Subject: Automatic welding machine for pipes and flanges

Hello,

We supply pipe shops that still weld girth seams by hand. We would like to offer them an automatic TIG welding machine with one torch and filler wire, for joining pipes to pipes and pipes to flanges. We expect to sell about 60 a year.

The work is 100 to 400 mm in diameter and weighs up to 175 kg, with its centre 100 mm out from the face that holds it. With elbows the centre also lies up to 100 mm off the turning axis. The machine must hold the work with its axis upright, level or anywhere between, and turn it for several passes without a stop. We need up to 5 mm/s at the seam on the smallest pipe. With the axis upright, seams lie up to 200 mm above the holding face. With it level, they lie 150 to 750 mm out. Long pipes of 100 to 250 mm put up to 2,000 N on whatever carries their free end. Pipes are out of round by up to 10 mm, and the widest seams are 20 mm.

The welding source stands beside the machine and gives up to 350 A with high-frequency start. Neither may harm bearings or controls. The supply is 220 V single phase, 16 A, and the machine may draw 2,500 W.

With everything at the ends of its travel, the machine must stay within 2.4 x 2.6 m of floor and 2.1 m of height. Empty, it may weigh 1.5 t.

The shops are full of grinding dust and spatter. Operators step onto the machine's base to reach a pipe, so what lies there must bear a 90 kg person. They also want to carry the controls, with a stop button, to the torch. If the power fails, neither work nor torch may sink.

Processes and suppliers are your choice.

Regards

The designer's answer:

**Turn the pipe, not the torch**

A torch that circles a fixed pipe needs a ring for each diameter, welds overhead for half the seam and winds up its hoses. I turn the work instead, so that the torch always works from above. The fastest case is 5 mm/s on a 100 mm pipe: 5/50 rad/s, or 5.7 degrees a second.

The work sits in a 500 mm three-jaw chuck on a cradle that tilts between two pedestals. The torch hangs from a boom on a column that travels beside the chuck. A gantry would also reach the seam, but its beam would lie in the crane's way when a flange is loaded. For the free end of a long pipe I choose rollers over a tailstock, which would cover the end where a flange belongs.

**Tilting 175 kg**

The chuck's face lies 291 mm from the tilt axis. The work alone asks for 175 x 9.81 x 0.391 = 671 N·m. With chuck, faceplate and cradle I estimate 1,120 N·m, and an elbow 100 mm off centre adds at most 172 N·m.

A worm reducer straight on the trunnion would have to bear all of this. A 54:18 spur stage cuts the drive's rated 1,500 N·m to 500 N·m at a size 110 worm. With 80:1 in the worm and 16:1 in a planetary, the total is 3,840:1. A 750 W servo at 3,000 rpm then tilts at 4.7 degrees a second. The worm and a motor brake hold the load.

The cradle's far corner swings at √(330² + 120²) = 351 mm. With the axis 675 mm above the floor, it clears the 200 mm high step plate by 124 mm. At full tilt the upper corner of the same end stays 140 mm above the plate. Boots stand there and a foot needs 120 mm, so the cradle's end stands only 8 mm off the chuck's reducer; a cradle 60 mm longer would leave a gap of 67 mm.

**Turning, and 350 A through a turning joint**

The hollow spindle hangs in a sealed crossed-roller ring. A 200 W servo drives it through 10:1, 50:1 and a 100:20 spur stage, 2,500:1 in all, which gives 7.2 degrees a second. Its 0.64 N·m makes about 800 N·m at the chuck even if half is lost. The drive is rated at 650 N·m; the elbow asks for 172.

This motor has a brake, since a power failure would otherwise leave the elbow hanging on the worm alone. With it the motor is 135 mm long and clears the return lead behind it by 9 mm. A 400 W motor with a brake, 165 mm long, would run into that lead.

The return current must not cross that bearing. A laminate disc and bushes insulate the faceplate from the spindle, and a 40 mm copper stem carries the current down to two 250 A brushes. Two 35 mm² leads take it out at 5 A/mm². Laminate also isolates torch, wire nozzle and support rollers. The price is that the stem fills the spindle, so no pipe can pass through the chuck.

**Bringing the torch to the seam**

The column runs on two profile rails, driven by rack and pinion. A 400 W servo with 20:1 gives about 25 N·m, or just over 1,000 N after losses at the 22 mm pinion radius. The carriage with all it carries weighs under 200 kg, which 1,000 N brings to its 100 mm/s in 0.02 s.

The lift uses a 25 x 4 ball screw. Its rated 1,750 N needs 1,750 x 0.004/(2π x 0.9) = 1.24 N·m, about what a 400 W servo gives. About 80 kg hangs on it, and the screw can be driven backwards, so this motor has a brake.

The boom is a 100 x 120 x 5 tube. Fully out, the torch hangs 791 mm beyond the front guide blocks, where 100 N bends the tube by only 0.02 mm.

Three equal slides of 50 mm stroke carry the torch. Two have steppers, for weave and arc height; the third is trimmed by hand. Arc height follows the measured arc voltage, which takes up out-of-round pipe.

**Carrying the long end**

Two 90 mm rollers stand on a plate that a screw jack lifts by 105 mm on four posts. Their brackets shift in slots to suit pipes of 100 to 275 mm. Larger work must be short enough for the chuck alone.

**Plates, tubes and a few milled seats**

At 60 a year, casting patterns for bed and column make little sense. Both are welded from tube and laser-cut plate in S235, and the seats of rails, pedestals and bearings are milled after welding. Each seat therefore stands where a cutter can reach it. Pinions, trunnions and the tilt gear are turned; the chuck's ring gear is cut from plate. Gear teeth are hobbed, rack teeth milled. The tilt pair's teeth are induction hardened.

Motors, reducers, guides, ball screws, chuck, torch, wire feeder and switchgear are bought.

**Dust, spatter and boots**

Bellows close the lift, and the cabinet has seals and a filter fan. Bent channels cover the bed rails. A 90 kg person in the middle of the longest, 1,730 mm between its end caps, causes 382 N·m and about 280 MPa. That would bend S235 for good, so these covers are 3 mm S355. Under that load they sag 15 mm, with 1 mm free above the sliders, so deeper covers, and taller sliders to clear them, are still to be worked out.

**Cables that move**

The chuck motor's cable and the return leads enter through the near trunnion, which has a 40 mm bore. The brushes let the chuck turn endlessly. A drag chain serves the column, with a separate lane for the welding package. From the column, one conduit hangs to the feeder and another to the boom motor. The pendant has about 4 m of cable outside the cabinet.

**Building and opening it**

The near pedestal is bolted down, reamed and dowelled first. The cradle enters its bearing, and the far pedestal slides on and is fixed likewise. Column, saddle, boom and head follow. The tilt drive comes off with its plate, and a window in the cradle's back opens on brushes and gear. The travel pinion passes through its mounting hole, so that drive lifts out whole.

**Check against the brief**

- Diameter: met. The chuck clamps 25 to 475 mm, and the rollers take 100 to 275 mm.
- 175 kg at 100 mm: met by calculation, at most 1,292 of 1,500 N·m from the chuck's face, or 1,410 from the jaw steps 69 mm higher. With the centre 300 mm out, about 1,460 N·m leaves no useful reserve.
- Axis upright to level: met, with stops at -3 and 93 degrees.
- Seam speed: met, 6.3 mm/s on a 100 mm pipe.
- Upright seams: met from the chuck's face, 231 mm with the arc slide in mid-stroke. The model's pipe stands on jaw steps 69 mm higher, which leaves 162 mm: missed there until the lift goes 38 mm higher.
- Level seams: met, out to 862 mm. On the smallest pipes the weave motor's cable, 146 mm to the chuck's side of the torch, sets the near limit and leaves only 4 mm at 150; setting the weave slide 15 mm toward the chuck makes it 19.
- 2,000 N on the rollers: met by calculation. With the brackets set close under the pipe, each roller takes up to 1.5 kN, which stresses its 15 mm C45 axle to about 33 of 300 MPa; the jack is rated for 5 kN.
- Out-of-round pipe and 20 mm seams: the 50 mm strokes suffice; arc tracking is to be tested.
- 350 A: met by the ratings. Immunity to the high-frequency start is to be tested.
- Supply: met if the controller keeps the five motors from full load together. They give 1,950 W at the shaft; their losses and the 240 W of the 24 V supply come on top. This limit has still to be programmed, and the 16 A, which at 2,500 W ask for a power factor of 0.71, worked out.
- Space: met, 2.11 x 2.27 m and 1.84 m high at the ends of travel.
- Mass: the pieces add up to about 1.2 t, to be weighed.
- Dust and spatter: open. Both racks, the boom's rails and the torch's slides lie bare and need covers, which aren't in the model yet.
- 90 kg person: met in strength on the rail covers, missed on the drag chain, the open cables and the sockets at the rear edge. No-step signs, also not drawn, would carry nobody: steel covers that bear 90 kg must go over all three. Their room beside the tilt drive has to be worked out, and so has a way past the chain's cover for the cables that rise to the travelling column. The model that follows still lacks these covers, and can't be released without them.
- Controls at the torch: met; the pendant carries a stop button, and its 4 m cable starts within 2 m of the torch.
- Power failure: met for tilt, lift and chuck by their brakes. The tilt's holds at most 1,410/3,840 = 0.37 N·m and the lift's 0.5, under half their motors' rated torque. Of an off-centre elbow's 172 N·m, at most 172/2,500 = 0.07 N·m reaches the chuck's brake, about a ninth of that motor's rated torque. A relay on the cabinet's rail works this brake. The arc height slide has no brake. Even 40 N puts only 6 N·mm on its ball screw of 1 mm lead, which friction should hold; to be tested. If it slips, that stepper needs a brake.

design.py (build123d, millimetres) builds the pieces and their assembly, and ends with product, the parts list, where each made piece names the folder of its shop programs. Its other words: bodies: what moves as one, the first standing still; joins: how the copies of a body hold; joints: a tree, each at 0 in the pose drawn; stops: copies that meet at the end of a range; couples: gears, screws, belts and cables; cables: drawn only; order: each copy with the way it comes from, and how far; show: about six seconds of the product at work; slings: cloth or cord fast to two bodies; carries: the load of its use; yearly: how many are made in a year; spec: the ratings, loads, sizes and flows of such a product; drives: what moves each axis; tools: tool points with their payload; tolerances: datums, sizes and fits that matter, by piece. Part 1 of 7:

FILE: design.py
"""Single-head pipe and flange welding machine: tilt-and-turn chuck, travelling column with lift and boom, pipe support."""

import math
from functools import cache

from build123d import *


PX, NX, PY, NY, PZ, NZ = (1, 0, 0), (-1, 0, 0), (0, 1, 0), (0, -1, 0), (0, 0, 1), (0, 0, -1)
ADD, CUT = Mode.ADD, Mode.SUBTRACT
PITCH = {3: 0.5, 4: 0.7, 5: 0.8, 6: 1, 8: 1.25, 10: 1.5, 12: 1.75, 16: 2, 20: 2.5}
CLEAR = {3: 3.4, 4: 4.5, 5: 5.5, 6: 6.6, 8: 9, 10: 11, 12: 13.5, 16: 17.5}
HEAD = {3: 5.5, 4: 7, 5: 8.5, 6: 10, 8: 13, 10: 16, 12: 18, 16: 24}


def grid(us, vs):
    return [(u, v) for u in us for v in vs]


def ring(d, count, start=0, centre=(0, 0)):
    turns = [math.radians(start + 360 * k / count) for k in range(count)]
    return [(centre[0] + d / 2 * math.cos(a), centre[1] + d / 2 * math.sin(a)) for a in turns]


def row(count, pitch, centre=0):
    return [centre + pitch * (k - (count - 1) / 2) for k in range(count)]


def lay(pattern, x=None, y=None, z=None):
    """A flat pattern on the plane that one coordinate names."""
    return [(x, u, v) if x is not None else (u, y, v) if y is not None else (u, v, z) for u, v in pattern]


def place(origin, z_dir=PZ, x_dir=None):
    return Location(Plane(origin=origin, x_dir=x_dir, z_dir=z_dir))


STANCE = -90  # places are given with X along the bed; the whole machine stands turned by this angle

# Bed
BED_L, BED_W, DECK_Z, DECK_T = 1800, 1350, 180, 10
BEAM, BEAM_WALL, BEAM_R = 80, 4, 6
BEAM_Z = DECK_Z - DECK_T - BEAM / 2
CROSS_X = row(3, BED_L / 4, BED_L / 2)
PAD, PAD_T, END_PAD_L = 70, 15, 190
FOOT_L, FOOT_W, FOOT_OUT = 110, 140, 50
WEDGE_L, WEDGE_W, WEDGE_H = 140, 115, DECK_Z - DECK_T - BEAM - PAD_T
WEDGES = [(85, -25), (1755, 5), (1755, 1292), (85, 1292), (1672, BED_W / 2)]
STEP_L, STEP_W, STEP_T = 460, 880, 20
SEAT = 1  # depth of the seats that are milled for feet, sliders and guide blocks
PLUG_AT = (1758, 916)

# Size 20 profile guides under their covers
RAIL_W, RAIL_H, RAIL_SEAT, RAIL_PITCH = 20, 17.5, 9, 120  # every second hole of the rail is drawn
BLOCK_L, BLOCK_W, GUIDE_H = 77.5, 44, 30
BLOCK_HOLES = grid((-18, 18), (-16, 16))
RAIL_PAD_W, RAIL_PAD_H, RAIL_PAD_SEAT = 30, 8, 4  # bars on the deck, milled after welding to a seat with a shoulder
TRACK_Z = DECK_Z + RAIL_PAD_SEAT
COVER_W, COVER_TOP, COVER_H, COVER_T, COVER_R = 62, 47, 30, 3, 4  # bears a man at mid-span
SHEET_T, SHEET_R = 2, 2
GAUGE, TRACK_END, SUPPORT_TRACK_START, COLUMN_TRACK_START = 280, 1790, 730, 10
CAP_L, CAP_LIP = 25, 3
CAP_HOLES, CAP_SEAT, CAP_SIDE_HOLE = grid((14,), (-15, 15)), 13, (14, 30)
SLIDER_L, SLIDER_W, SLIDER_H, SLIDER_WEB, SLIDER_SEAT = 80, 96, 46, 39, 34
SLIDER_HOLES, SLIDER_SLOT, SLIDER_SLOT_Z = grid((-25, 25), (-42, 42)), (COVER_W / 2 - COVER_T - 2, COVER_W / 2 + 5), COVER_TOP - RAIL_PAD_SEAT - COVER_H - 2
SLIDER_SEATS = [sorted(side * y for y in ((GAUGE - SLIDER_W) / 2 - 1, GAUGE)) for side in (-1, 1)]
STOP_D, STOP_H, DOG_H, BUFFER_D, STOP_SEAT = 20, 22, 30, 26, 12
TRIP = 6  # a limit switch trips this far before its buffer

# Positioner; its pieces are measured from the point where the two axes cross
TILT_X, CHUCK_Y, TILT_Z = 325, 440, 675
PED_L, PED_W, PED_T, PED_CORNER, PED_GAP = 440, 80, 10, 75, 668
PED_FOOT_W, PED_FOOT_T, RIM_T, RIM_R = 132, 11, 6, 10
PED_MID, PED_TOP = STEP_L / 2 - TILT_X, 135
PED_BASE = DECK_Z + STEP_T - SEAT + PED_FOOT_T - TILT_Z
PED_INSIDE = PED_W - 2 * PED_T
PED_Y = [CHUCK_Y + side * (PED_GAP + PED_W) / 2 for side in (-1, 1)]
PED_BOLTS, PED_DOWELS = grid(row(4, 130), (-56, 56)), [(-130, -56), (130, 56)]
HOUSING_D, HOUSING_FLANGE_D, HOUSING_T, HOUSING_H, HOUSING_BOLTS = 135, 195, 15, 36, ring(160, 4, 45)  # piloted flange housing ME12
INSERT_BORE, INSERT_D, INSERT_Z, INSERT_SCREW_Z, INSERT_SCREWS = 60, 77, (-8.4, 56.7), 46.7, (30, 150)  # self-aligning insert UC212
END_CAP_D, END_CAP_HOLES = 110, ring(94, 4, 45)
WINDOW_AT, ACCESS_L, ACCESS_W = (-185, -385), 170, 100
PED_GLAND_AT, PED_GLAND_THREAD = (-240, -340), 12  # for the lead of the far limit switch
ACCESS_HOLES, GROMMET_HOLE = grid((-74, 74), (-39, 39)), 44
TILT_SENSOR_AT, DOG_HOLES = (-95, -95), grid((-104, 104), (-85,))  # each dog trips its switch just past one end of the tilt
TILT_RANGE, STOP_PEG_D, STOP_PEG_L, STOP_PEG_R, STOP_PEG_ANGLE = (-3, 93), 30, 45, 170, 225  # two pegs on the cradle meet one on the far pedestal
STOP_PEG_GAP = 2 * math.degrees(math.asin(STOP_PEG_D / 2 / STOP_PEG_R))
STOP_PEG_ANGLES = (STOP_PEG_ANGLE - STOP_PEG_GAP + TILT_RANGE[0], STOP_PEG_ANGLE + STOP_PEG_GAP + TILT_RANGE[1], STOP_PEG_ANGLE)
HATCH_L, HATCH_W, HATCH_HOLES, HATCH_WINDOW, HATCH_GROMMETS = 240, 124, grid((-110, 110), (-52, 52)), (200, 96), (-50, 50)
BOSS_D, BOSSES = 25, [(-280, -420), (85, -420), (-290, -200), (85, -200), (-288, 40), (-100, -200)]
PEG_AT, PENDANT_LEAN = (-195, 85), 19
CRADLE_BACK, CRADLE_FRONT, CRADLE_W, CRADLE_TOP, CRADLE_BOTTOM = -225, 330, 530, 110, -120  # its front swings over the step plate with room for a foot
CRADLE_T, CRADLE_END_T, FLOOR_T = 15, 10, 10
FLOOR_Z = CRADLE_BOTTOM + FLOOR_T
FLOOR_BOLTS = grid(row(3, 240, (CRADLE_BACK + CRADLE_FRONT) / 2), [side * (CRADLE_W - CRADLE_T) / 2 for side in (-1, 1)])
FLOOR_DOWELS, FLOOR_DOWEL = grid((220,), (FLOOR_BOLTS[0][1], FLOOR_BOLTS[1][1])), (8, 24)  # they hold the chuck gears' centre distance
RETURN_D, LEAD_CLIP_T, LEAD_CLIP_W, LEAD_CLIP_REACH = 12, 1.5, 12, 14  # the welding return leads and their P-clips
LEAD_CLIP_HOLES = [(-66, -135), (-106, -135), (-106, -60)]  # the clips hold the leads on the floor, away from the ring gear
CRADLE_WINDOW, CRADLE_WINDOW_Z, CRADLE_COVER, CRADLE_COVER_HOLES = (280, 124), -32, (330, 150), grid((-153, 153), row(3, 60))  # to brushes, gear and plug
CLAMP_HOLES = ring(320, 4, 45)  # they hold the cradle on the mill
PLINTH, PLINTH_T, PLINTH_R, PLINTH_BORE, PLUG_WELDS = 440, 35, 40, 380, grid((-175, 175), (-175, 175))
TRUNNION_D, TRUNNION_FLANGE_D, TRUNNION_T, TRUNNION_BOLTS = 70, 125, 12, ring(100, 6)
TRUNNION_DOWELS, DOWEL = ring(100, 2, 90), (10, 26)
GEAR_SQUARE, GEAR_SQUARE_R, GEAR_SQUARE_PLAY = 44, 5, 0.06  # the tilt gear drives by four flats
JOURNAL_D, JOURNAL_L, JOURNAL_SEAT_D, NIPPLE_V = 40, 16, 50, 39  # the tilt pinion's outer end runs in a bush, with a grease nipple over its teeth
PINION_PLAY, JOURNAL_PLAY, RELIEF = 0.02, 0.1, (0.6, 2.5)  # off the diameters; the relief lets the grinding wheel run out
GEAR_SEAT_D, GEAR_SEAT_Z, END_GAP = 55, 82, 0.2  # a shaft ends short, so that its washer clamps the hub
MODULE, TILT_TEETH, TILT_PINION_TEETH, TILT_GEAR_W, TILT_ROOT_R = 4, 54, 18, 40, 1.2
RING_TEETH, RING_PINION_TEETH, RING_W, RING_Z, BACKLASH = 100, 20, 25, 5, 0.15
TILT_PINION_X, RING_PINION_X = -MODULE * (TILT_TEETH + TILT_PINION_TEETH) / 2, MODULE * (RING_TEETH + RING_PINION_TEETH) / 2
SLEW_BORE, SLEW_D, SLEW_H, SLEW_SPLIT = 115, 240, 28, 176  # crossed-roller ring RU178
SLEW_Z, SLEW_SEAT_D = CRADLE_TOP - 2, SLEW_D + 0.15
SLEW_OUTER_BOLTS, SLEW_INNER_BOLTS = ring(217, 12, 15), ring(139, 12, 15)
SPINDLE_D, SPINDLE_T, SPINDLE_BORE, RING_SEAT_D, RING_BOLTS = 200, 14, 56, 70, ring(90, 6)
SPINDLE_Z = SLEW_Z + SLEW_H
INSULATOR_T, REGISTER, BUSH_D, BUSH_T, TABLE_BOLTS = 5, 2, 32, 3, ring(175, 6)  # the insulator also stands in a recess of the faceplate
TABLE_WASHER, TABLE_SPRING = (10.5, 28, 4), (10.5, 23, 2.5)  # DIN 6340, and a conical washer DIN 6796 pressed flat
FACE_Z = SPINDLE_Z + SPINDLE_T + INSULATOR_T
FACE_D, FACE_T, FACE_SPIGOT_D, FACE_SPIGOT_H, FACE_SPIGOT_PLAY = 620, 25, 440, 4, 0.04
CHUCK_D, CHUCK_H, CHUCK_BORE, CHUCK_BOLTS, JAW_W = 500, 115, 210, ring(465, 6, 30), 46
CHUCK_Z, KEY_Z, JAW_H = FACE_Z + FACE_T - FACE_SPIGOT_H, 43, 22
TABLE_ANGLE = 4 * 360 / RING_TEETH
WORK_D, WORK_WALL, WORK_L, WORK_Z, ARC_GAP = 108, 6, 50, CHUCK_H + 3 + 3 * JAW_H, 3
STEM_D, STEM_END, STEM_PIN, STEM_BOLTS, BRUSH_HOLES = 40, -100, 10, ring(26, 4, 45), grid((58,), (-28, 28))

# Reducers and servos by frame size
WORM = {63: dict(width=108, half=72, pilot=80, circle=95, bolt=8, bore=25, key=(8, 7), key_length=56, reach=95, worm=28, feed=60, end=-1),
        110: dict(width=155, half=127.5, pilot=130, circle=165, bolt=10, bore=42, key=(12, 8), key_length=125, reach=142, worm=42, feed=80, end=1)}
FRAME = {60: dict(pilot=50, circle=70, mount=70, bolt=5, flange=8, length=75, shaft=14, out=14, reach=35, key=5),
         80: dict(pilot=70, circle=90, mount=100, bolt=6, flange=10, length=95, shaft=19, out=20, reach=40, key=6)}
SERVOS = {"200": (60, 100), "200 brake": (60, 135), "400": (60, 130), "400 brake": (60, 165), "750 brake": (80, 165)}

# Carriage and column, measured from the column's middle
COLUMN_X, COLUMN_Y, COLUMN_D, COLUMN_W, COLUMN_WALL, COLUMN_TOP = 155, 1180, 150, 250, 6, 1625
CARRIAGE_Z, CARRIAGE_T, CARRIAGE_SLIDERS = TRACK_Z + SLIDER_H - SEAT, 15, grid((-65, 185), (-GAUGE / 2, GAUGE / 2))
CARRIAGE_X, CARRIAGE_W, COLUMN_FOOT_T, COLUMN_CAP_T = (-125, 250), GAUGE + 110, 15, 6
COLUMN_Z = CARRIAGE_Z + CARRIAGE_T + COLUMN_FOOT_T
COLUMN_BOLTS, COLUMN_WINDOW_Z = [*grid((-97, 97), (-80, 80)), (0, -143), (0, 143)], 200
CONDUIT_D, ELBOW_AT, ELBOW_R, SADDLE_CLIP_Z, CLIP_H = 30, (-45, 825), 30, -130, 26
TRUNK_D, TRUNK_Z, TRUNK_THREAD = 42, COLUMN_WINDOW_Z + HATCH_GROMMETS[0], 40  # the thick conduit to the feeder
TRAVEL = (-10, 1100)
RACK_MODULE, RACK_H, PINION_TEETH, PINION_W, PINION_HUB = 2, 20, 22, 20, 14  # the pinion passes through its reducer's pilot hole
RACK_PITCH_LINE, PINION_R = RACK_H - RACK_MODULE, RACK_MODULE * PINION_TEETH / 2
TRAVEL_RACK_TEETH, BOOM_RACK_TEETH = 192, 136
TRAVEL_PINION_AT, GEARBOX_PLATE_T, GEARBOX_PLATE_HOLES = (185, -40), 10, grid((-52, 52), (-32, 32))  # in the open, ahead of the column
CHAIN_Y, CHAIN_W, CHAIN_H, CHAIN_R, CHAIN_BEND_X, CHAIN_PITCH, CHAIN_LINKS = 930, 85, 58, 101, 1085, 46, (5, 7, 15)
CHAIN_TAB, CHAIN_WALL, CHAIN_HOLES, CHAIN_DIVIDER = 40, 1.5, (-25, 25), -12  # the welding package has a lane of its own
CHAIN_BRACKET_T, CHAIN_BRACKET_R, CHAIN_BRACKET_W = 4, 5, 70
CHAIN_FIXED_X, CHAIN_MOVING_X = (CHAIN_BEND_X - CHAIN_PITCH * CHAIN_LINKS[k] - CHAIN_TAB / 2 for k in (0, 2))

# Lift
LIFT, LIFT_BOTTOM, END_PLATE_T, LIFT_GAUGE = (-380, 100), 685, 15, 170
LIFT_TOP = COLUMN_TOP - END_PLATE_T
COLUMN_FACE, STRIP_W, STRIP_H = COLUMN_X + COLUMN_D / 2, 25, 30
SCREW_OUT, SCREW_D, SCREW_LEAD, UNIT_PILOT, SUPPORT_UNIT_HOLES = 32, 25, 4, 50, ring(62, 4, 45)
SADDLE_X, SADDLE_T, SADDLE_W, SADDLE_Z = COLUMN_FACE + STRIP_H + GUIDE_H - SEAT, 15, 264, (1105, 1440)
BELLOWS_W, BELLOWS_D, BELLOWS_T, BELLOWS_HOLES, BELLOWS_LAP = 270, SADDLE_X + SADDLE_T - COLUMN_FACE, 1.5, (-45, 45), 7.5
CLOTH, PLEAT, LOWER_FOLDS, UPPER_FOLDS = 0.5, 25, 15, 16  # each opens to 70% of its flat length, and shuts to 2.6 a fold or more
LIFT_BLOCK_Z = (SADDLE_Z[0] + 41, SADDLE_Z[1] - 41)
LIFT_ENDS = (LIFT_BLOCK_Z[0] - BLOCK_L / 2 + LIFT[0], LIFT_BLOCK_Z[1] + BLOCK_L / 2 + LIFT[1])
NUT_D, NUT_H, NUT_BOLTS, NUT_BRACKET_BOLTS = 40, 40, [*ring(51, 4, 45), *ring(51, 2, 90)], grid((-36, 36), (-10, 10))
NUT_BRACKET_W, LIFT_STOP_Y = 92, -40
SPACER_L, SPACER_Y, MOTOR_PLATE_T, MOTOR_PLATE_W = 85, (-52, 52), 10, 132
SKIRT_HOLES, HOOD_T, HOOD_H = row(3, 100), 1.5, 230

# Boom, measured from the middle between its rails, on the column's centre line
BOOM, BOOM_Z, BOOM_GAUGE, BOOM_BLOCK_Y = (-100, 250), 1260, 100, (-95, 95)
BOOM_X = SADDLE_X + SADDLE_T - SEAT + GUIDE_H
BOOM_ENDS = (BOOM_BLOCK_Y[0] - BLOCK_L / 2 - BOOM[1], BOOM_BLOCK_Y[1] + BLOCK_L / 2 - BOOM[0])
BACK_T, BACK_SEAT, BACK_Y, BACK_Z = 10, 2, (-580, 330), (-95, 92)  # its thickness counts from the rails' milled seats
TUBE_D, TUBE_H, TUBE_WALL, TUBE_Y, TUBE_TOP = 100, 120, 5, (-586, 300), 75
TUBE_BOLTS = grid(row(4, 260, sum(TUBE_Y) / 2), (-20, 20))
TUBE_FRONT_SCREWS = grid(row(8, 90, -70), (TUBE_TOP - TUBE_H + 18,))  # for hose clips
TRAY_T, TRAY_W, TRAY_END, PLUG_T = 8, 125, 385, 10
TRAY_Z = TUBE_TOP - TUBE_H - TRAY_T
PLUG_HOLES = grid((-18, 18), (-42, 42))
BOOM_RACK_Z = TUBE_TOP + 2  # clear of the tube, so that its mesh can be set
BOOM_PINION_Y, BOOM_PINION_Z = -118, BOOM_RACK_Z + RACK_PITCH_LINE + PINION_R
BOOM_SPACER_L, BOOM_MOTOR_BOLTS, APRON = 77, [(0, 53), (33, 53)], (14, 14)
PINION_ROOM, PINION_ROOM_R, PINION_ROOM_BACK = 28, 11, 28
FEEDER_SLOPE, FEEDER_T, FEEDER_R, FEEDER_W, FEEDER_MID, FEEDER_BEND_Y = 55, 6, 8, 150, 110, 405
FEEDER_TRAY_BOLTS, FEEDER_BOLTS = grid((55, 115), (325, 365)), grid((-60, 60), (50, 130))
MAST_D, MAST_AT, MAST_H, MAST_LEAN, MAST_ARM, MAST_TIP, MAST_R = 10, (122, -562), 480, 30, 50, 42, 25
MAST_THREADS, MAST_NUT = (32, 26), (10, 16, 8.4)

# Torch head: three equal slides on size 15 miniature ball guides
HEAD_PLATE_T, TORCH_X, WEAVE_Z = 10, 378, 1255
SLIDE_L, SLIDE_W, SLIDE_BASE, SLIDE_WALL, SLIDE_LIP, SLIDE_H, SLIDE_AXIS = 114, 48, 7, 10, 10.5, 51, 33
SLIDE_TABLE_L, SLIDE_TOP, SLIDE_HOLES, SLIDE_BACK_HOLES = 44, 52, grid((-17, 17), (-17, 17)), grid((0, 34), (-17, 17))
SLIDE_STROKE, SLIDE_SCREW_L = SLIDE_L - 2 * SLIDE_WALL - SLIDE_TABLE_L, 90
MINI_RAIL, MINI_RAIL_SEAT, MINI_RAIL_HOLES = (92, 15, 10), 5.5, grid(row(3, 40), (0,))  # MGN15
MINI_BLOCK, MINI_BLOCK_PLAY, MINI_BLOCK_HOLES, SLIDE_TABLE_SEAT = (42, 32, 16), 0.2, grid((-10, 10), (-12.5, 12.5)), 44.5  # MGN15C
SLIDE_LEAD, SLIDE_NUT_D, SLIDE_NUT_L, SLIDE_NUT_SEAT, SLIDE_NUT_THREAD = 1, 16, 20, 14, (14, 8)  # ball screw 8 x 1 with a screw-in nut
STEPPER, STEPPER_L, ENCODER_L, STEPPER_PILOT, STEPPER_HOLES = 35, 34, 16, 22, grid((-13, 13), (-13, 13))
TRIM_D, THRUST_T = 8, 5
TRIM_SHOULDER = THRUST_T - 0.5  # stays inside the plate, so that the knob's set screw sets the end play
ARC_SET, ARM_T, ARM_RISE, ARM_REACH, ARM_LEGS = 20, 10, 57, 75, (100, 100)
ARC_RANGE = (-SLIDE_STROKE / 2 - ARC_SET, SLIDE_STROKE / 2 - ARC_SET)
SWIVEL, SWIVEL_DROP, SWIVEL_Y, SWIVEL_PIN_R, SWIVEL_PILOT, SWIVEL_SLOT, POST_T = 45, 68, 22, 12, 12, (4.2, 6), 12
CLAMP_L, CLAMP_W, CLAMP_H, TORCH_D, TORCH_OUT, TORCH_TIP = 56, 40, 32, 18, 33, 92
WIRE_ANGLE, WIRE_HOLDER_T, WIRE_REACH, NOZZLE_D = 40, 20, 72, 8
TORCH_SLEEVE_D, NOZZLE_SLEEVE_D, SLEEVE_PLAY = 26, 12, 0.05  # laminate sleeves keep the welding current and its HF start off the head

# Pipe support, measured from its middle
SUPPORT_X, SUPPORT_T, SUPPORT_SLIDERS = 1025, 12, grid((-41, 41), (-GAUGE / 2, GAUGE / 2))
BOX_L, BOX_LEG, BOX_H, BOX_T, BOX_BACK_T = 150, 60, 120, 20, 4
POST_D, BUSH_SEAT_D, POST_L, POST_Y, SUPPORT_LIFT = 25, 32, 235, (-115, 115), (-60, 45)
POSTS = grid((-35, 35), POST_Y)
BOX_Z = CARRIAGE_Z + SUPPORT_T
JACK_Z, BRIDGE_Z, BRIDGE_T = BOX_Z + BOX_H + BOX_T, BOX_Z - SUPPORT_LIFT[0] + POST_L, 12
JACK_BOLTS, JACK_HEAD_BOLTS, JACK_WORM = grid((-42, 42), (-36, 26)), ring(36, 4, 45), (-22, 32)
ROLLER_Y, ROLLER_Z, ROLLER_D, ROLLER_W, ROLLER_BEARING = 112, 63, 90, 50, (15, 32, 9)
HUB_D, HUB_RIM = 50, (56, 5)  # a laminate hub keeps the welding current out of the bearings and the bed
CHEEK_T, CHEEK_GAP, BRACKET_Y, BRACKET_H, BRACKET_BOLTS = 10, 60, (-47, 53), 108, (-25, 25)
LOCK_HOLES, BRACKET_WASHER = grid((-10,), (-48, 48)), (8.4, 16, 1.6)  # the lock screw fits on either side

# Control cabinet
CABINET_Y, CABINET_Z, CABINET_W, CABINET_D, CABINET_H, CABINET_LID_T, CABINET_LIP = 470, 20, 440, 250, 680, 5, 22
CABINET_BOLTS, CABINET_FEET = (-150, 150), grid((-90, 90), (-185, 185))
DOOR_HOLES = grid((-207, 207), row(3, 300))
PANEL_Z, PANEL_T, PANEL_OUT, PANEL_HOLES = 450, 4, 15, grid((-183, 183), (-208, 208))
GLAND_AT, ENTRY_AT, ENTRY_D, SOCKET_HOLE = (433, 420), (-150, 120), 63, 30.5
SOCKETS = [(-205, 200), (-140, 200), (-205, 420), (-205, 600)]  # mains inlet, welder socket, main switch, stop button
PENDANT_GLAND_AT, BED_EARTH_AT, CLINCH_D = (-70, ENTRY_AT[1]), (45, 150), 5.4
PANEL_GROMMET_AT, EARTH_AT, EARTH_T = (CABINET_Y - GLAND_AT[0], GLAND_AT[1] - PANEL_Z), (-130, -190), 1
SHELL_EARTH_AT, DOOR_EARTH_AT, DOOR_SEAL = (-40, 120), (-150, -160), (CABINET_W - 2 * CABINET_LIP - 4, CABINET_LID_T, 2.8)
FAN_AT, OUTLET_AT, VENT_D, VENT_HOLES = (-140, 250), (0, 240), 92, grid((-50, 50), (-50, 50))
ARC_SENSOR_AT, ARC_SENSOR_BOX = (-70, 330), (60, 90, 76)
DRIVES, STEPPER_DRIVERS = [(u, 110) for u in row(5, 55, -55)], [(u, 110) for u in (110, 155)]
DRIVE_BOX, STEPPER_DRIVER_BOX = (45, 150, 150), (35, 110, 76)
DIN_V, DIN_L, DIN_HOLES = -105, 384, row(3, 180)
SWITCHGEAR = {"Breaker": (172, 36, 70), "Mains filter": (127, 50, 70), "Contactor": (77, 45, 85), "Safety relay": (41, 23, 100),
              "Power supply": (7, 40, 100), "Fuse module": (-28, 26, 80), "PLC": (-83, 80, 80), "Terminal strip": (-155, 60, 45), "Brake relay": (-188.7, 6.2, 80)}  # place, width, height
BOARD_AT, BOARD_L, BOARD_W, BOARD_T, BOARD_HOLES = (0, -188), 100, 56, 1.6, grid((-45, 45), (-23, 23))
BOARD_PLUGS, BOARD_PLUG_V = row(4, 23, -2.5), -20

# The welding package and the return plug into brackets on the bed's rear edge, outside the cabinet
BULKHEAD_Y, BULKHEAD_W, BULKHEAD_T, BULKHEAD_R, BULKHEAD_Z, BULKHEAD_HOLES = (912, 205), 56, 4, 5, 36, grid((26,), (-19, 19))


def rail_holes(length):
    return row(int((length - 20) // RAIL_PITCH) + 1, RAIL_PITCH)


def rack_holes(teeth):
    return row(teeth // 24 + 1, 140)


def worm_bolts(size, centre=(0, 0)):
    return ring(WORM[size]["circle"], 4, 45, centre)


def gearbox_bolts(size):
    return ring(FRAME[size]["mount"], 4)


def servo_bolts(size):
    return ring(FRAME[size]["circle"], 4, 45)


RACK_STEP = math.pi * RACK_MODULE
TRACKS = [(start, middle + side * GAUGE / 2) for start, middle in ((SUPPORT_TRACK_START, CHUCK_Y), (COLUMN_TRACK_START, COLUMN_Y)) for side in (-1, 1)]
SUPPORT_RAIL_L, TRAVEL_RAIL_L = (TRACK_END - start - 2 * CAP_L for start in (SUPPORT_TRACK_START, COLUMN_TRACK_START))
LIFT_RAIL_L, BOOM_RAIL_L = LIFT_ENDS[1] - LIFT_ENDS[0], BOOM_ENDS[1] - BOOM_ENDS[0]
TRAVEL_RACK_X, TRAVEL_RACK_Y = COLUMN_X + TRAVEL_PINION_AT[0] + 87 * RACK_STEP, COLUMN_Y + TRAVEL_PINION_AT[1] - PINION_R - RACK_PITCH_LINE
BOOM_RACK_Y, RACK_HOLE = BOOM_PINION_Y - 3 * RACK_STEP, 8
TRAVEL_STOPS = [(COLUMN_X + x + TRAVEL[k] + side * (SLIDER_L + STOP_D) / 2, COLUMN_Y - GAUGE / 2 + 42) for k, x, side in ((0, CARRIAGE_SLIDERS[0][0], -1), (1, CARRIAGE_SLIDERS[-1][0], 1))]
LIFT_STOPS = [BOOM_Z + end + side * (NUT_H + STOP_D) / 2 for end, side in zip(LIFT, (-1, 1))]  # the nut bracket meets these buffers
SADDLE_STOPS = [(70, 0), (-70, 0)]  # steel collars, which the boom's buffers meet
BOOM_STOPS = [(y - end + side * STOP_D, z) for (y, z), end, side in zip(SADDLE_STOPS, BOOM, (1, -1))]
SUPPORT_TRAVEL = (SUPPORT_TRACK_START + CAP_L - SUPPORT_X - SUPPORT_SLIDERS[0][0] + SLIDER_L / 2, TRACK_END - CAP_L - SUPPORT_X - SUPPORT_SLIDERS[-1][0] - SLIDER_L / 2)
TRAVEL_SENSOR_AT, SENSOR_L = (200, 45), 70
BOOM_SENSORS = [(side * (SADDLE_W / 2 - TRIP) - end, -83) for end, side in zip(BOOM, (1, -1))]  # they see the saddle's edges
FLAT_SENSOR, FLAT_SENSOR_L, FLAT_SENSOR_HOLES, LEAD_HOLE, LEAD_DROP = 18, 36, grid((-19,), (-5, 5)), 12, 42  # the lift's two see the nut bracket's side
LIFT_SENSOR_Y, LIFT_SENSORS = (NUT_BRACKET_W + FLAT_SENSOR) / 2 + 2, [BOOM_Z + end + side * (NUT_H / 2 - TRIP) for end, side in zip(LIFT, (-1, 1))]


# Features that the pieces share


def block(x, y, z, mode=ADD):
    with Locations((x[0], y[0], z[0])):
        Box(x[1] - x[0], y[1] - y[0], z[1] - z[0], align=Align.MIN, mode=mode)


def both(size):
    return (-size / 2, size / 2)


def boss(points, way, d, length):
    with Locations(*[place(p, way) for p in points]):
        Cylinder(d / 2, length, align=(Align.CENTER, Align.CENTER, Align.MIN))


def drill(points, way, d, depth):
    """Holes that enter faces which look along way."""
    with Locations(*[place(p, way) for p in points]):
        Cylinder(d / 2, depth, align=(Align.CENTER, Align.CENTER, Align.MAX), mode=CUT)


def tap(points, way, m, depth):
    """Blind threads; the core hole goes three pitches deeper."""
    drill(points, way, m, depth)
    drill(points, way, round(m - PITCH[m] + 0.001, 1), depth + 3 * PITCH[m])


def counterbore(points, way, m, depth, sunk):
    drill(points, way, CLEAR[m], depth)
    drill(points, way, HEAD[m] + (1 if m < 8 else 2), sunk)


def countersink(points, way, m, depth):
    drill(points, way, CLEAR[m], depth)
    with Locations(*[place(p, way) for p in points]):
        Cone(0, 1.12 * m, 1.12 * m, align=(Align.CENTER, Align.CENTER, Align.MAX), mode=CUT)


def outline(points, radius=0, plane=Plane.XY, corners=None):
    with BuildSketch(plane) as sketch:
        Polygon(*points, align=None)
        if radius:
            fillet([v for v in sketch.vertices() if corners is None or any(math.dist((v.X, v.Y), points[k]) < 1e-3 for k in corners)], radius)
    return sketch.sketch


def prism(points, z, radius=0, plane=Plane.XY, corners=None, mode=ADD):
    extrude(outline(points, radius, plane.offset(z[0]), corners), z[1] - z[0], dir=plane.z_dir, mode=mode)


def slab(x, y, z, radius=0, plane=Plane.XY, mode=ADD):
    prism([(x[0], y[0]), (x[1], y[0]), (x[1], y[1]), (x[0], y[1])], z, radius, plane, mode=mode)


def slots(points, length, width, z, angle=0, plane=Plane.XY):
    with BuildSketch(plane.offset(z[0])) as sketch:
        with Locations(*points):
            SlotOverall(length, width, rotation=angle)
    extrude(sketch.sketch, z[1] - z[0], dir=plane.z_dir, mode=CUT)


def turn(profile, breaks=(), size=0.5, mode=ADD):
    """A profile of (diameter, z) revolved about Z, with the corners named in breaks chamfered."""
    points = [(d / 2, z) for d, z in profile]
    with BuildSketch(Plane.XZ) as sketch:
        Polygon(*points, align=None)
        if breaks:
            chamfer([v for v in sketch.vertices() if any(math.dist((v.X, v.Y), points[k]) < 1e-4 for k in breaks)], size)
    revolve(sketch.sketch, Axis.Z, mode=mode)


def sleeve(bore, d, z, edge=0.5):
    turn([(bore, z[0]), (d, z[0]), (d, z[1]), (bore, z[1])], range(4) if edge else (), edge)


def folded(points, t, radius, z, plane=Plane.XY):
    """Sheet of thickness t along a middle line, bent at each corner to the inside radius."""
    line = [Vector(*p) for p in points]
    normals = [(b - a).normalized().rotate(Axis.Z, 90) for a, b in zip(line, line[1:])]
    mitres = [normals[0], *((a + b) / (1 + a.dot(b)) for a, b in zip(normals, normals[1:])), normals[-1]]
    left, right = ([p + m * side * t / 2 for p, m in zip(line, mitres)] for side in (1, -1))
    with BuildSketch(plane.offset(z[0])) as sketch:
        Polygon(*[(p.X, p.Y) for p in left + right[::-1]], align=None)
        for k in range(1, len(line) - 1):
            inside, outside = (left[k], right[k]) if normals[k - 1].cross(normals[k]).Z > 0 else (right[k], left[k])
            for corner, r in ((inside, radius), (outside, radius + t)):
                fillet(sketch.vertices().sort_by_distance(corner)[0], r)
    extrude(sketch.sketch, z[1] - z[0], dir=plane.z_dir)


def box_tube(w, h, wall, radius, z, plane=Plane.XY):
    slab(both(w), both(h), z, radius, plane)
    slab(both(w - 2 * wall), both(h - 2 * wall), z, radius - wall, plane, CUT)


def teeth(module, count, z):
    """An involute spur wheel of 20 degrees with a tooth on +X."""
    pitch, pressure = module * count / 2, math.radians(20)
    base, tip, root = pitch * math.cos(pressure), pitch + module, pitch - 1.25 * module
    involute = lambda a: math.tan(a) - a
    half = lambda r: (math.pi * module / 2 - BACKLASH) / (2 * pitch) + involute(pressure) - involute(math.acos(min(base / r, 1)))
    at = lambda r, a: (r * math.cos(a), r * math.sin(a), z[0])
    low, step, edges = max(base, root), 2 * math.pi / count, []
    radii, blend = (low, (low + tip) / 2, tip), 0.45 * module * (low > root)
    foot = half(low) + 0.78 * blend / root
    for a in (k * step for k in range(count)):
        for side in (-1, 1):
            edges.append(Edge.make_three_point_arc(*[at(r, a + side * half(r)) for r in radii]))
            if blend:
                flank = lambda up, out: at(root + up * blend, a + side * (half(low) + out * blend / root))
                edges += [Edge.make_three_point_arc(flank(0, 0.78), flank(0.33, 0.27), flank(1, 0)), Edge.make_line(flank(1, 0), at(low, a + side * half(low)))]
        edges.append(Edge.make_three_point_arc(*[at(tip, a + side * half(tip)) for side in (-1, 0, 1)]))
        edges.append(Edge.make_three_point_arc(at(root, a + foot), at(root, a + step / 2), at(root, a + step - foot)))
    extrude(Face(Wire(edges)), z[1] - z[0], dir=PZ)


def keyseat(d, key, length, z):
    """A DIN 6885 seat on the +X side of a shaft."""
    slots([(0, z)], length, key[0], (d / 2 + key_top(key) - key[1], d), 90, Plane.YZ)


def key_top(key):
    return {5: 2, 6: 2.5, 8: 3, 12: 3}[key[0]]


def keyway(d, key, z):
    block((0, d / 2 + key_top(key) + 0.3), both(key[0]), z, CUT)


# The bed


def frame_beam(length, mitred):
    with BuildPart() as p:
        box_tube(BEAM, BEAM, BEAM_WALL, BEAM_R, both(length), Plane.YZ)
        for end in (-1, 1) if mitred else ():
            prism([(end * length / 2, -BEAM / 2), (end * length / 2, BEAM / 2), (end * (length / 2 - BEAM), BEAM / 2)], both(BEAM), mode=CUT)
        drill([(150, 0, -BEAM / 2)], NZ, 9, BEAM_WALL)  # vent
    return p.part


@cache
def make_side_beam():
    return frame_beam(BED_L, True)


@cache
def make_end_beam():
    return frame_beam(BED_W, True)


@cache
def make_cross_beam():
    return frame_beam(BED_W - 2 * BEAM, False)


DECK_RAIL_HOLES = [((start + TRACK_END) / 2 + x, y) for start, y in TRACKS for x in rail_holes(TRACK_END - start - 2 * CAP_L)]
DECK_CAP_HOLES = [(end + side * u, y + v) for start, y in TRACKS for end, side in ((start, 1), (TRACK_END, -1)) for u, v in CAP_HOLES]
DECK_RACK_HOLES = [(TRAVEL_RACK_X + x, TRAVEL_RACK_Y + RACK_HOLE) for x in rack_holes(TRAVEL_RACK_TEETH)]
DECK_CHAIN_HOLES = [(CHAIN_FIXED_X, CHAIN_Y + y) for y in CHAIN_HOLES]
DECK_DOGS = [(COLUMN_X + TRAVEL_SENSOR_AT[0] + end + side * (STOP_D / 2 - TRIP), COLUMN_Y + TRAVEL_SENSOR_AT[1]) for end, side in zip(TRAVEL, (-1, 1))]
BULKHEAD_SEATS = [[(u, y + v) for u, v in BULKHEAD_HOLES] for y in BULKHEAD_Y]


@cache
def make_deck():
    with BuildPart() as p:
        slab((0, BED_L), (0, BED_W), (0, DECK_T), 2)
        drill(lay(DECK_RAIL_HOLES + DECK_CAP_HOLES + DECK_RACK_HOLES, z=DECK_T), PZ, 5, DECK_T)
        drill(lay([*TRAVEL_STOPS, *DECK_CHAIN_HOLES, *DECK_DOGS, *BULKHEAD_SEATS[0], PLUG_AT], z=DECK_T), PZ, 6, DECK_T)
    return p.part


def rail_pad(length, holes):
    """The rail or rack is pushed against the shoulder. Seat and shoulder stay bare of paint."""
    with BuildPart() as p:
        block(both(length), both(RAIL_PAD_W), (0, RAIL_PAD_H))
        block(both(length), (-RAIL_W / 2, RAIL_PAD_W / 2), (RAIL_PAD_SEAT, RAIL_PAD_H), CUT)
        drill(lay(holes, z=RAIL_PAD_SEAT), PZ, CLEAR[5], RAIL_PAD_SEAT)
    return p.part


@cache
def make_support_rail_pad():
    return rail_pad(SUPPORT_RAIL_L - 2, grid(rail_holes(SUPPORT_RAIL_L), (0,)))


@cache
def make_travel_rail_pad():
    return rail_pad(TRAVEL_RAIL_L - 2, grid(rail_holes(TRAVEL_RAIL_L), (0,)))


@cache
def make_rack_pad():
    return rail_pad(round(TRAVEL_RACK_TEETH * RACK_STEP), grid(rack_holes(TRAVEL_RACK_TEETH), (RACK_HOLE - RACK_H / 2,)))


STEP_SEATS = [(max(y - PED_FOOT_W / 2 - 1, 0), min(y + PED_FOOT_W / 2 + 1, STEP_W)) for y in PED_Y]


@cache
def make_step_plate():
    with BuildPart() as p:
        slab((0, STEP_L), (0, STEP_W), (0, STEP_T), 2)
        for span in STEP_SEATS:
            block((0, STEP_L), span, (STEP_T - SEAT, STEP_T), CUT)
        for pattern, d in ((PED_BOLTS, 8), (PED_DOWELS, DOWEL[0])):
            drill([(STEP_L / 2 + u, y + v, STEP_T) for y in PED_Y for u, v in pattern], PZ, d, STEP_T)
        tap([(0, CABINET_Y + y, STEP_T / 2) for y in CABINET_BOLTS], NX, 8, 17)
        tap([(*BED_EARTH_AT, STEP_T)], PZ, 4, 10)
        drill(lay(BULKHEAD_SEATS[1], z=STEP_T), PZ, 6, STEP_T)
    return p.part


BULKHEAD_LINE = [(38, BULKHEAD_T / 2), (BULKHEAD_T / 2, BULKHEAD_T / 2), (BULKHEAD_T / 2, BULKHEAD_Z + 26)]


@cache
def make_socket_bracket():
    with BuildPart() as p:
        folded(BULKHEAD_LINE, BULKHEAD_T, BULKHEAD_R, both(BULKHEAD_W), Plane.XZ)
        drill(lay(BULKHEAD_HOLES, z=BULKHEAD_T), PZ, CLEAR[6], BULKHEAD_T)
        drill([(0, 0, BULKHEAD_Z)], NX, SOCKET_HOLE, BULKHEAD_T)
    return p.part


@cache
def make_foot_plate():
    with BuildPart() as p:
        x, y, cut = FOOT_L / 2, FOOT_W - FOOT_OUT, 18
        prism([(-x, y), (-x, cut - FOOT_OUT), (cut - x, -FOOT_OUT), (x - cut, -FOOT_OUT), (x, cut - FOOT_OUT), (x, y)], (0, PAD_T), 3)
        drill([(0, -FOOT_OUT / 2, PAD_T)], PZ, 15, PAD_T)  # for a floor anchor
    return p.part


def pad(length):
    with BuildPart() as p:
        slab(both(length), both(PAD), (0, PAD_T), 3)
    return p.part


@cache
def make_side_pad():
    return pad(PAD)


@cache
def make_end_pad():
    return pad(END_PAD_L)


COVER_LINE = [(side * (COVER_W - COVER_T) / 2, COVER_TOP - down) for side, down in ((-1, COVER_H), (-1, COVER_T / 2), (1, COVER_T / 2), (1, COVER_H))]


def rail_cover(length):
    with BuildPart() as p:
        folded(COVER_LINE, COVER_T, COVER_R, both(length - 2 * CAP_LIP), Plane.YZ)
        drill([(end * (length / 2 - CAP_SIDE_HOLE[0]), COVER_W / 2, CAP_SIDE_HOLE[1]) for end in (-1, 1)], PY, CLEAR[4], COVER_T)
    return p.part


@cache
def make_support_rail_cover():
    return rail_cover(TRACK_END - SUPPORT_TRACK_START)


@cache
def make_travel_rail_cover():
    return rail_cover(TRACK_END - COLUMN_TRACK_START)


@cache
def make_cover_cap():
    with BuildPart() as p:
        block((0, CAP_LIP), both(COVER_W), (0, COVER_TOP))
        y, top = COVER_W / 2 - COVER_T - 0.1, COVER_TOP - COVER_T
        prism([(-y, 0), (y, 0), (y, top), (-y, top)], (CAP_LIP, CAP_L), COVER_R + 1, Plane.YZ, (2, 3))
        counterbore(lay(CAP_HOLES, z=top), PZ, 5, top, top - CAP_SEAT)
        for side, way in ((-1, NY), (1, PY)):
            drill([(CAP_SIDE_HOLE[0], side * y, CAP_SIDE_HOLE[1])], way, 4, y - CAP_HOLES[1][1])
    return p.part


@cache
def make_slider():
    """Sits on a guide block; the rail cover passes through its two slots."""
    with BuildPart() as p:
        length = both(SLIDER_L)
        block(length, both(SLIDER_W), (2, SLIDER_H))
        block(length, both(BLOCK_W + 0.4), (0, GUIDE_H), CUT)
        block(length, both(2 * SLIDER_SLOT[1]), (SLIDER_WEB, SLIDER_H), CUT)
        for side in (-1, 1):
            block(length, sorted(side * y for y in SLIDER_SLOT), (SLIDER_SLOT_Z, SLIDER_H), CUT)
        counterbore(lay(BLOCK_HOLES, z=SLIDER_WEB), PZ, 5, SLIDER_WEB - GUIDE_H, SLIDER_WEB - SLIDER_SEAT)
        tap(lay(SLIDER_HOLES, z=SLIDER_H), PZ, 6, 16)
    return p.part


def stop(d, height, edge):
    with BuildPart() as p:
        turn([(CLEAR[6], 0), (d, 0), (d, height), (11, height), (11, STOP_SEAT), (CLEAR[6], STOP_SEAT)], (2,), edge)
    return p.part


@cache
def make_stop_collar():
    return stop(STOP_D, STOP_H, 0.5)


@cache
def make_stop_buffer():
    return stop(STOP_D, STOP_H, 2)


@cache
def make_limit_dog():
    return stop(STOP_D, DOG_H, 0.5)


@cache
def make_deck_buffer():
    return stop(BUFFER_D, STOP_H, 2)


# The pedestals


def pedestal_outline(base=PED_BASE):
    back, front, knee = PED_MID - PED_L / 2, PED_MID + PED_L / 2, PED_TOP - PED_CORNER
    prism([(back, base), (front, base), (front, knee), (front - PED_CORNER, PED_TOP), (back + PED_CORNER, PED_TOP), (back, knee)], (0, PED_T), RIM_R + RIM_T, corners=(2, 3, 4, 5))


@cache
def make_pedestal_foot():
    """Its sole is milled after welding."""
    with BuildPart() as p:
        slab(both(STEP_L), both(PED_FOOT_W), (0, PED_FOOT_T), 3)
        drill(lay(PED_BOLTS, z=PED_FOOT_T), PZ, CLEAR[8], PED_FOOT_T)
        drill(lay(PED_DOWELS, z=PED_FOOT_T), PZ, DOWEL[0], PED_FOOT_T)
    return p.part


def housing_plate():
    pedestal_outline()
    drill([(0, 0, PED_T)], PZ, HOUSING_D, PED_T)
    drill(lay(HOUSING_BOLTS, z=PED_T), PZ, 12, PED_T)
    drill([(*TILT_SENSOR_AT, PED_T)], PZ, 12, PED_T)
    u, v = WINDOW_AT
    slab((u - 60, u + 60), (v - 36, v + 36), (0, PED_T), 12, mode=CUT)
    drill([(u + a, v + b, PED_T) for a, b in ACCESS_HOLES], PZ, 5, PED_T)


@cache
def make_pedestal_inner_plate():
    with BuildPart() as p:
        housing_plate()
    return p.part


@cache
def make_pedestal_gear_plate():
    with BuildPart() as p:
        housing_plate()
        drill([(TILT_PINION_X, 0, PED_T)], PZ, JOURNAL_SEAT_D, PED_T)
        drill([(TILT_PINION_X, NIPPLE_V, PED_T)], PZ, 6, PED_T)
    return p.part


def flanged_bush(bore, fit, length, flange_d, flange_t):
    with BuildPart() as p:
        turn([(bore, -length), (fit, -length), (fit, 0), (flange_d, 0), (flange_d, flange_t), (bore, flange_t)], (0, 1, 4, 5))
    return p.part


@cache
def make_pinion_bush():
    return flanged_bush(JOURNAL_D, JOURNAL_SEAT_D + 0.05, PED_T, 65, 5)


@cache
def make_stop_peg():
    with BuildPart() as p:
        boss([(0, 0, 0)], PZ, STOP_PEG_D, STOP_PEG_L)
    return p.part


@cache
def make_pedestal_outer_plate():
    with BuildPart() as p:
        pedestal_outline()
        drill([(0, 0, PED_T)], PZ, 76, PED_T)
        drill(lay(END_CAP_HOLES, z=PED_T), PZ, 5, PED_T)
        drill([(*PEG_AT, PED_T)], PZ, 8, PED_T)
    return p.part


@cache
def make_tilt_drive_plate():
    with BuildPart() as p:
        pedestal_outline(PED_BASE + 9)  # comes off over the heads of the foot's screws
        drill([(TILT_PINION_X, 0, PED_T)], PZ, WORM[110]["pilot"], PED_T)
        drill(lay(BOSSES + worm_bolts(110, (TILT_PINION_X, 0)), z=PED_T), PZ, CLEAR[10], PED_T)
        drill([(*PED_GLAND_AT, PED_T)], PZ, PED_GLAND_THREAD, PED_T)
    return p.part


RIM_X, RIM_Y, RIM_CUT = (PED_L - RIM_T) / 2, PED_TOP - PED_BASE - RIM_T / 2, PED_CORNER - RIM_T / 2 * (2 - math.sqrt(2))
RIM_LINE = [(RIM_X, 0), (RIM_X, RIM_Y - RIM_CUT), (RIM_X - RIM_CUT, RIM_Y), (0, RIM_Y)]


@cache
def make_pedestal_rim():
    with BuildPart() as p:
        folded(RIM_LINE, RIM_T, RIM_R, both(PED_INSIDE))
    return p.part


@cache
def make_pedestal_boss():
    with BuildPart() as p:
        boss([(0, 0, 0)], PZ, BOSS_D, PED_INSIDE)
        tap([(0, 0, PED_INSIDE)], PZ, 10, 20)
    return p.part


@cache
def make_bearing_housing():  # the spherical seat of its insert is drawn straight
    with BuildPart() as p:
        bore, spigot = INSERT_D + 0.1, HOUSING_D - 0.05
        turn([(bore, -PED_T), (spigot, -PED_T), (spigot, 0), (HOUSING_FLANGE_D, 0), (HOUSING_FLANGE_D, HOUSING_T), (134, HOUSING_T), (128, HOUSING_H), (bore, HOUSING_H)], (1, 4, 6), 1)
        drill(lay(HOUSING_BOLTS, z=HOUSING_T), PZ, CLEAR[12], HOUSING_T)
    return p.part


INSERT_SCREW_SPOTS = [Vector(INSERT_D / 2, 0, INSERT_SCREW_Z).rotate(Axis.Z, a) for a in INSERT_SCREWS]


@cache
def make_bearing_insert():
    with BuildPart() as p:
        sleeve(INSERT_BORE, INSERT_D, INSERT_Z, 1)
        for at in INSERT_SCREW_SPOTS:
            drill([at], (at.X, at.Y, 0), 10, 12)
    return p.part


@cache
def make_end_cap():
    with BuildPart() as p:
        boss([(0, 0, 0)], PZ, END_CAP_D, 4)
        countersink(lay(END_CAP_HOLES, z=4), PZ, 5, 4)
    return p.part


@cache
def make_access_cover():
    with BuildPart() as p:
        slab(both(ACCESS_L), both(ACCESS_W), (0, SHEET_T), 8)
        drill(lay(ACCESS_HOLES, z=SHEET_T), PZ, CLEAR[5], SHEET_T)
        drill([(0, 0, SHEET_T)], PZ, GROMMET_HOLE, SHEET_T)
    return p.part


@cache
def make_column_cover():
    with BuildPart() as p:
        slab(both(HATCH_L), both(HATCH_W), (0, SHEET_T), 8)
        drill(lay(HATCH_HOLES, z=SHEET_T), PZ, CLEAR[5], SHEET_T)
        drill([(u, 0, SHEET_T) for u in HATCH_GROMMETS], PZ, GROMMET_HOLE, SHEET_T)
    return p.part


@cache
def make_pendant_peg():
    with BuildPart() as p:
        turn([(0, -PED_T), (8, -PED_T), (8, -2), (6, -2), (6, 0), (12, 0), (12, 46), (20, 46), (20, 51), (0, 51)], (1, 7, 8), 0.8)
    return p.part


# The cradle


@cache
def make_cradle_top():
    """The welded cradle is stress-relieved; then the slewing seat, the trunnion seats and all their holes are cut."""
    with BuildPart() as p:
        block((CRADLE_BACK, CRADLE_FRONT), both(CRADLE_W), (0, CRADLE_T))
        drill([(0, 0, CRADLE_T)], PZ, 186, CRADLE_T)
        drill([(0, 0, CRADLE_T)], PZ, SLEW_SEAT_D, CRADLE_TOP - SLEW_Z)  # seat of the slewing ring
        drill(lay(SLEW_OUTER_BOLTS, z=CRADLE_T), PZ, 8, CRADLE_T)
        drill(lay(PLUG_WELDS, z=CRADLE_T), PZ, 14, CRADLE_T)  # plug welds to the plinth
        drill(lay(CLAMP_HOLES, z=CRADLE_T), PZ, CLEAR[8], CRADLE_T)
    return p.part

@cache
def make_cradle_side():
    with BuildPart() as p:
        block((CRADLE_BACK, CRADLE_FRONT), (FLOOR_Z, CRADLE_TOP - CRADLE_T), (0, CRADLE_T))
        drill([(0, 0, CRADLE_T)], PZ, TRUNNION_D, CRADLE_T)
        drill(lay(TRUNNION_BOLTS, z=CRADLE_T), PZ, 12, CRADLE_T)
        drill(lay(TRUNNION_DOWELS, z=CRADLE_T), PZ, DOWEL[0], CRADLE_T)
        drill(lay(DOG_HOLES, z=CRADLE_T), PZ, 6, CRADLE_T)
        tap([(x, FLOOR_Z, CRADLE_T / 2) for x, y in FLOOR_BOLTS if y > 0], NY, 8, 18)
        drill([(FLOOR_DOWELS[0][0], FLOOR_Z, CRADLE_T / 2)], NY, FLOOR_DOWEL[0], FLOOR_DOWEL[1] - FLOOR_T + 3)
    return p.part


def cradle_end():
    block(both(CRADLE_W - 2 * CRADLE_T), (FLOOR_Z, CRADLE_TOP - CRADLE_T), (0, CRADLE_END_T))


@cache
def make_cradle_end():
    with BuildPart() as p:
        cradle_end()
    return p.part


@cache
def make_cradle_back():
    with BuildPart() as p:
        cradle_end()
        slab(both(CRADLE_WINDOW[0]), [CRADLE_WINDOW_Z + v for v in both(CRADLE_WINDOW[1])], (0, CRADLE_END_T), 12, mode=CUT)
        drill([(u, CRADLE_WINDOW_Z + v, CRADLE_END_T) for u, v in CRADLE_COVER_HOLES], PZ, 5, CRADLE_END_T)
    return p.part


@cache
def make_cradle_cover():
    with BuildPart() as p:
        slab(both(CRADLE_COVER[0]), both(CRADLE_COVER[1]), (0, SHEET_T), 8)
        drill(lay(CRADLE_COVER_HOLES, z=SHEET_T), PZ, CLEAR[5], SHEET_T)
    return p.part


@cache
def make_plinth():
    with BuildPart() as p:
        slab(both(PLINTH), both(PLINTH), (0, PLINTH_T), PLINTH_R)
        drill([(0, 0, PLINTH_T)], PZ, PLINTH_BORE, PLINTH_T)
    return p.part


BRUSH_ANGLES = (90, 180)
FLOOR_BRUSH_HOLES = [tuple(Vector(*hole).rotate(Axis.Z, a))[:2] for a in BRUSH_ANGLES for hole in BRUSH_HOLES]


@cache
def make_cradle_floor():
    with BuildPart() as p:
        block((CRADLE_BACK, CRADLE_FRONT), both(CRADLE_W), (0, FLOOR_T))
        drill([(RING_PINION_X, 0, FLOOR_T)], PZ, WORM[63]["pilot"], FLOOR_T)
        drill(lay(worm_bolts(63, (RING_PINION_X, 0)), z=FLOOR_T), PZ, CLEAR[8], FLOOR_T)
        drill(lay(FLOOR_BOLTS, z=FLOOR_T), PZ, CLEAR[8], FLOOR_T)
        drill(lay(FLOOR_DOWELS, z=FLOOR_T), PZ, FLOOR_DOWEL[0], FLOOR_T)
        drill(lay(FLOOR_BRUSH_HOLES, z=FLOOR_T), PZ, CLEAR[6], FLOOR_T)
        drill(lay(LEAD_CLIP_HOLES, z=FLOOR_T), PZ, 5, FLOOR_T)
        slots([(-150, -120), (-150, 120)], 150, 10, (0, FLOOR_T), 90)  # vents for the motor
    return p.part


def trunnion(bore, tail, breaks):
    spigot, journal = TRUNNION_D - 0.02, INSERT_BORE - 0.02  # slides into the insert, whose set screws hold it
    turn([(bore, -10), (spigot, -10), (spigot, 0), (TRUNNION_FLANGE_D, 0), (TRUNNION_FLANGE_D, TRUNNION_T), (journal, TRUNNION_T), (journal, GEAR_SEAT_Z), *tail], (1, 3, 4, 6, *breaks), 1)
    drill(lay(TRUNNION_BOLTS, z=TRUNNION_T), PZ, CLEAR[12], TRUNNION_T)
    drill(lay(TRUNNION_DOWELS, z=TRUNNION_T), PZ, DOWEL[0], TRUNNION_T)


@cache
def make_cable_trunnion():
    with BuildPart() as p:
        trunnion(40, [(40, GEAR_SEAT_Z)], (0, 7))
    return p.part


@cache
def make_drive_trunnion():
    with BuildPart() as p:
        end = GEAR_SEAT_Z + TILT_GEAR_W - END_GAP
        trunnion(0, [(GEAR_SEAT_D, GEAR_SEAT_Z), (GEAR_SEAT_D, end), (0, end)], (8,))
        with PolarLocations(0, 4):
            block(((GEAR_SQUARE - GEAR_SQUARE_PLAY) / 2, GEAR_SEAT_D), both(GEAR_SEAT_D), (GEAR_SEAT_Z, end), CUT)
        tap([(0, 0, end)], PZ, 10, 23)
    return p.part


@cache
def make_tilt_gear():
    with BuildPart() as p:
        teeth(MODULE, TILT_TEETH, (0, TILT_GEAR_W))
        fillet(p.edges().filter_by(Axis.Z).sort_by_distance((0, 0, 0))[:2 * TILT_TEETH], TILT_ROOT_R)
        slab(both(GEAR_SQUARE), both(GEAR_SQUARE), (0, TILT_GEAR_W), GEAR_SQUARE_R, mode=CUT)
    return p.part


def end_washer(d):
    with BuildPart() as p:
        boss([(0, 0, 0)], PZ, d, 5)
        drill([(0, 0, 5)], PZ, CLEAR[10], 5)
    return p.part


@cache
def make_gear_washer():
    return end_washer(70)


@cache
def make_shaft_washer():
    return end_washer(45)


TILT_PINION_Z, RING_PINION_Z = (25, 69), (5, 35)
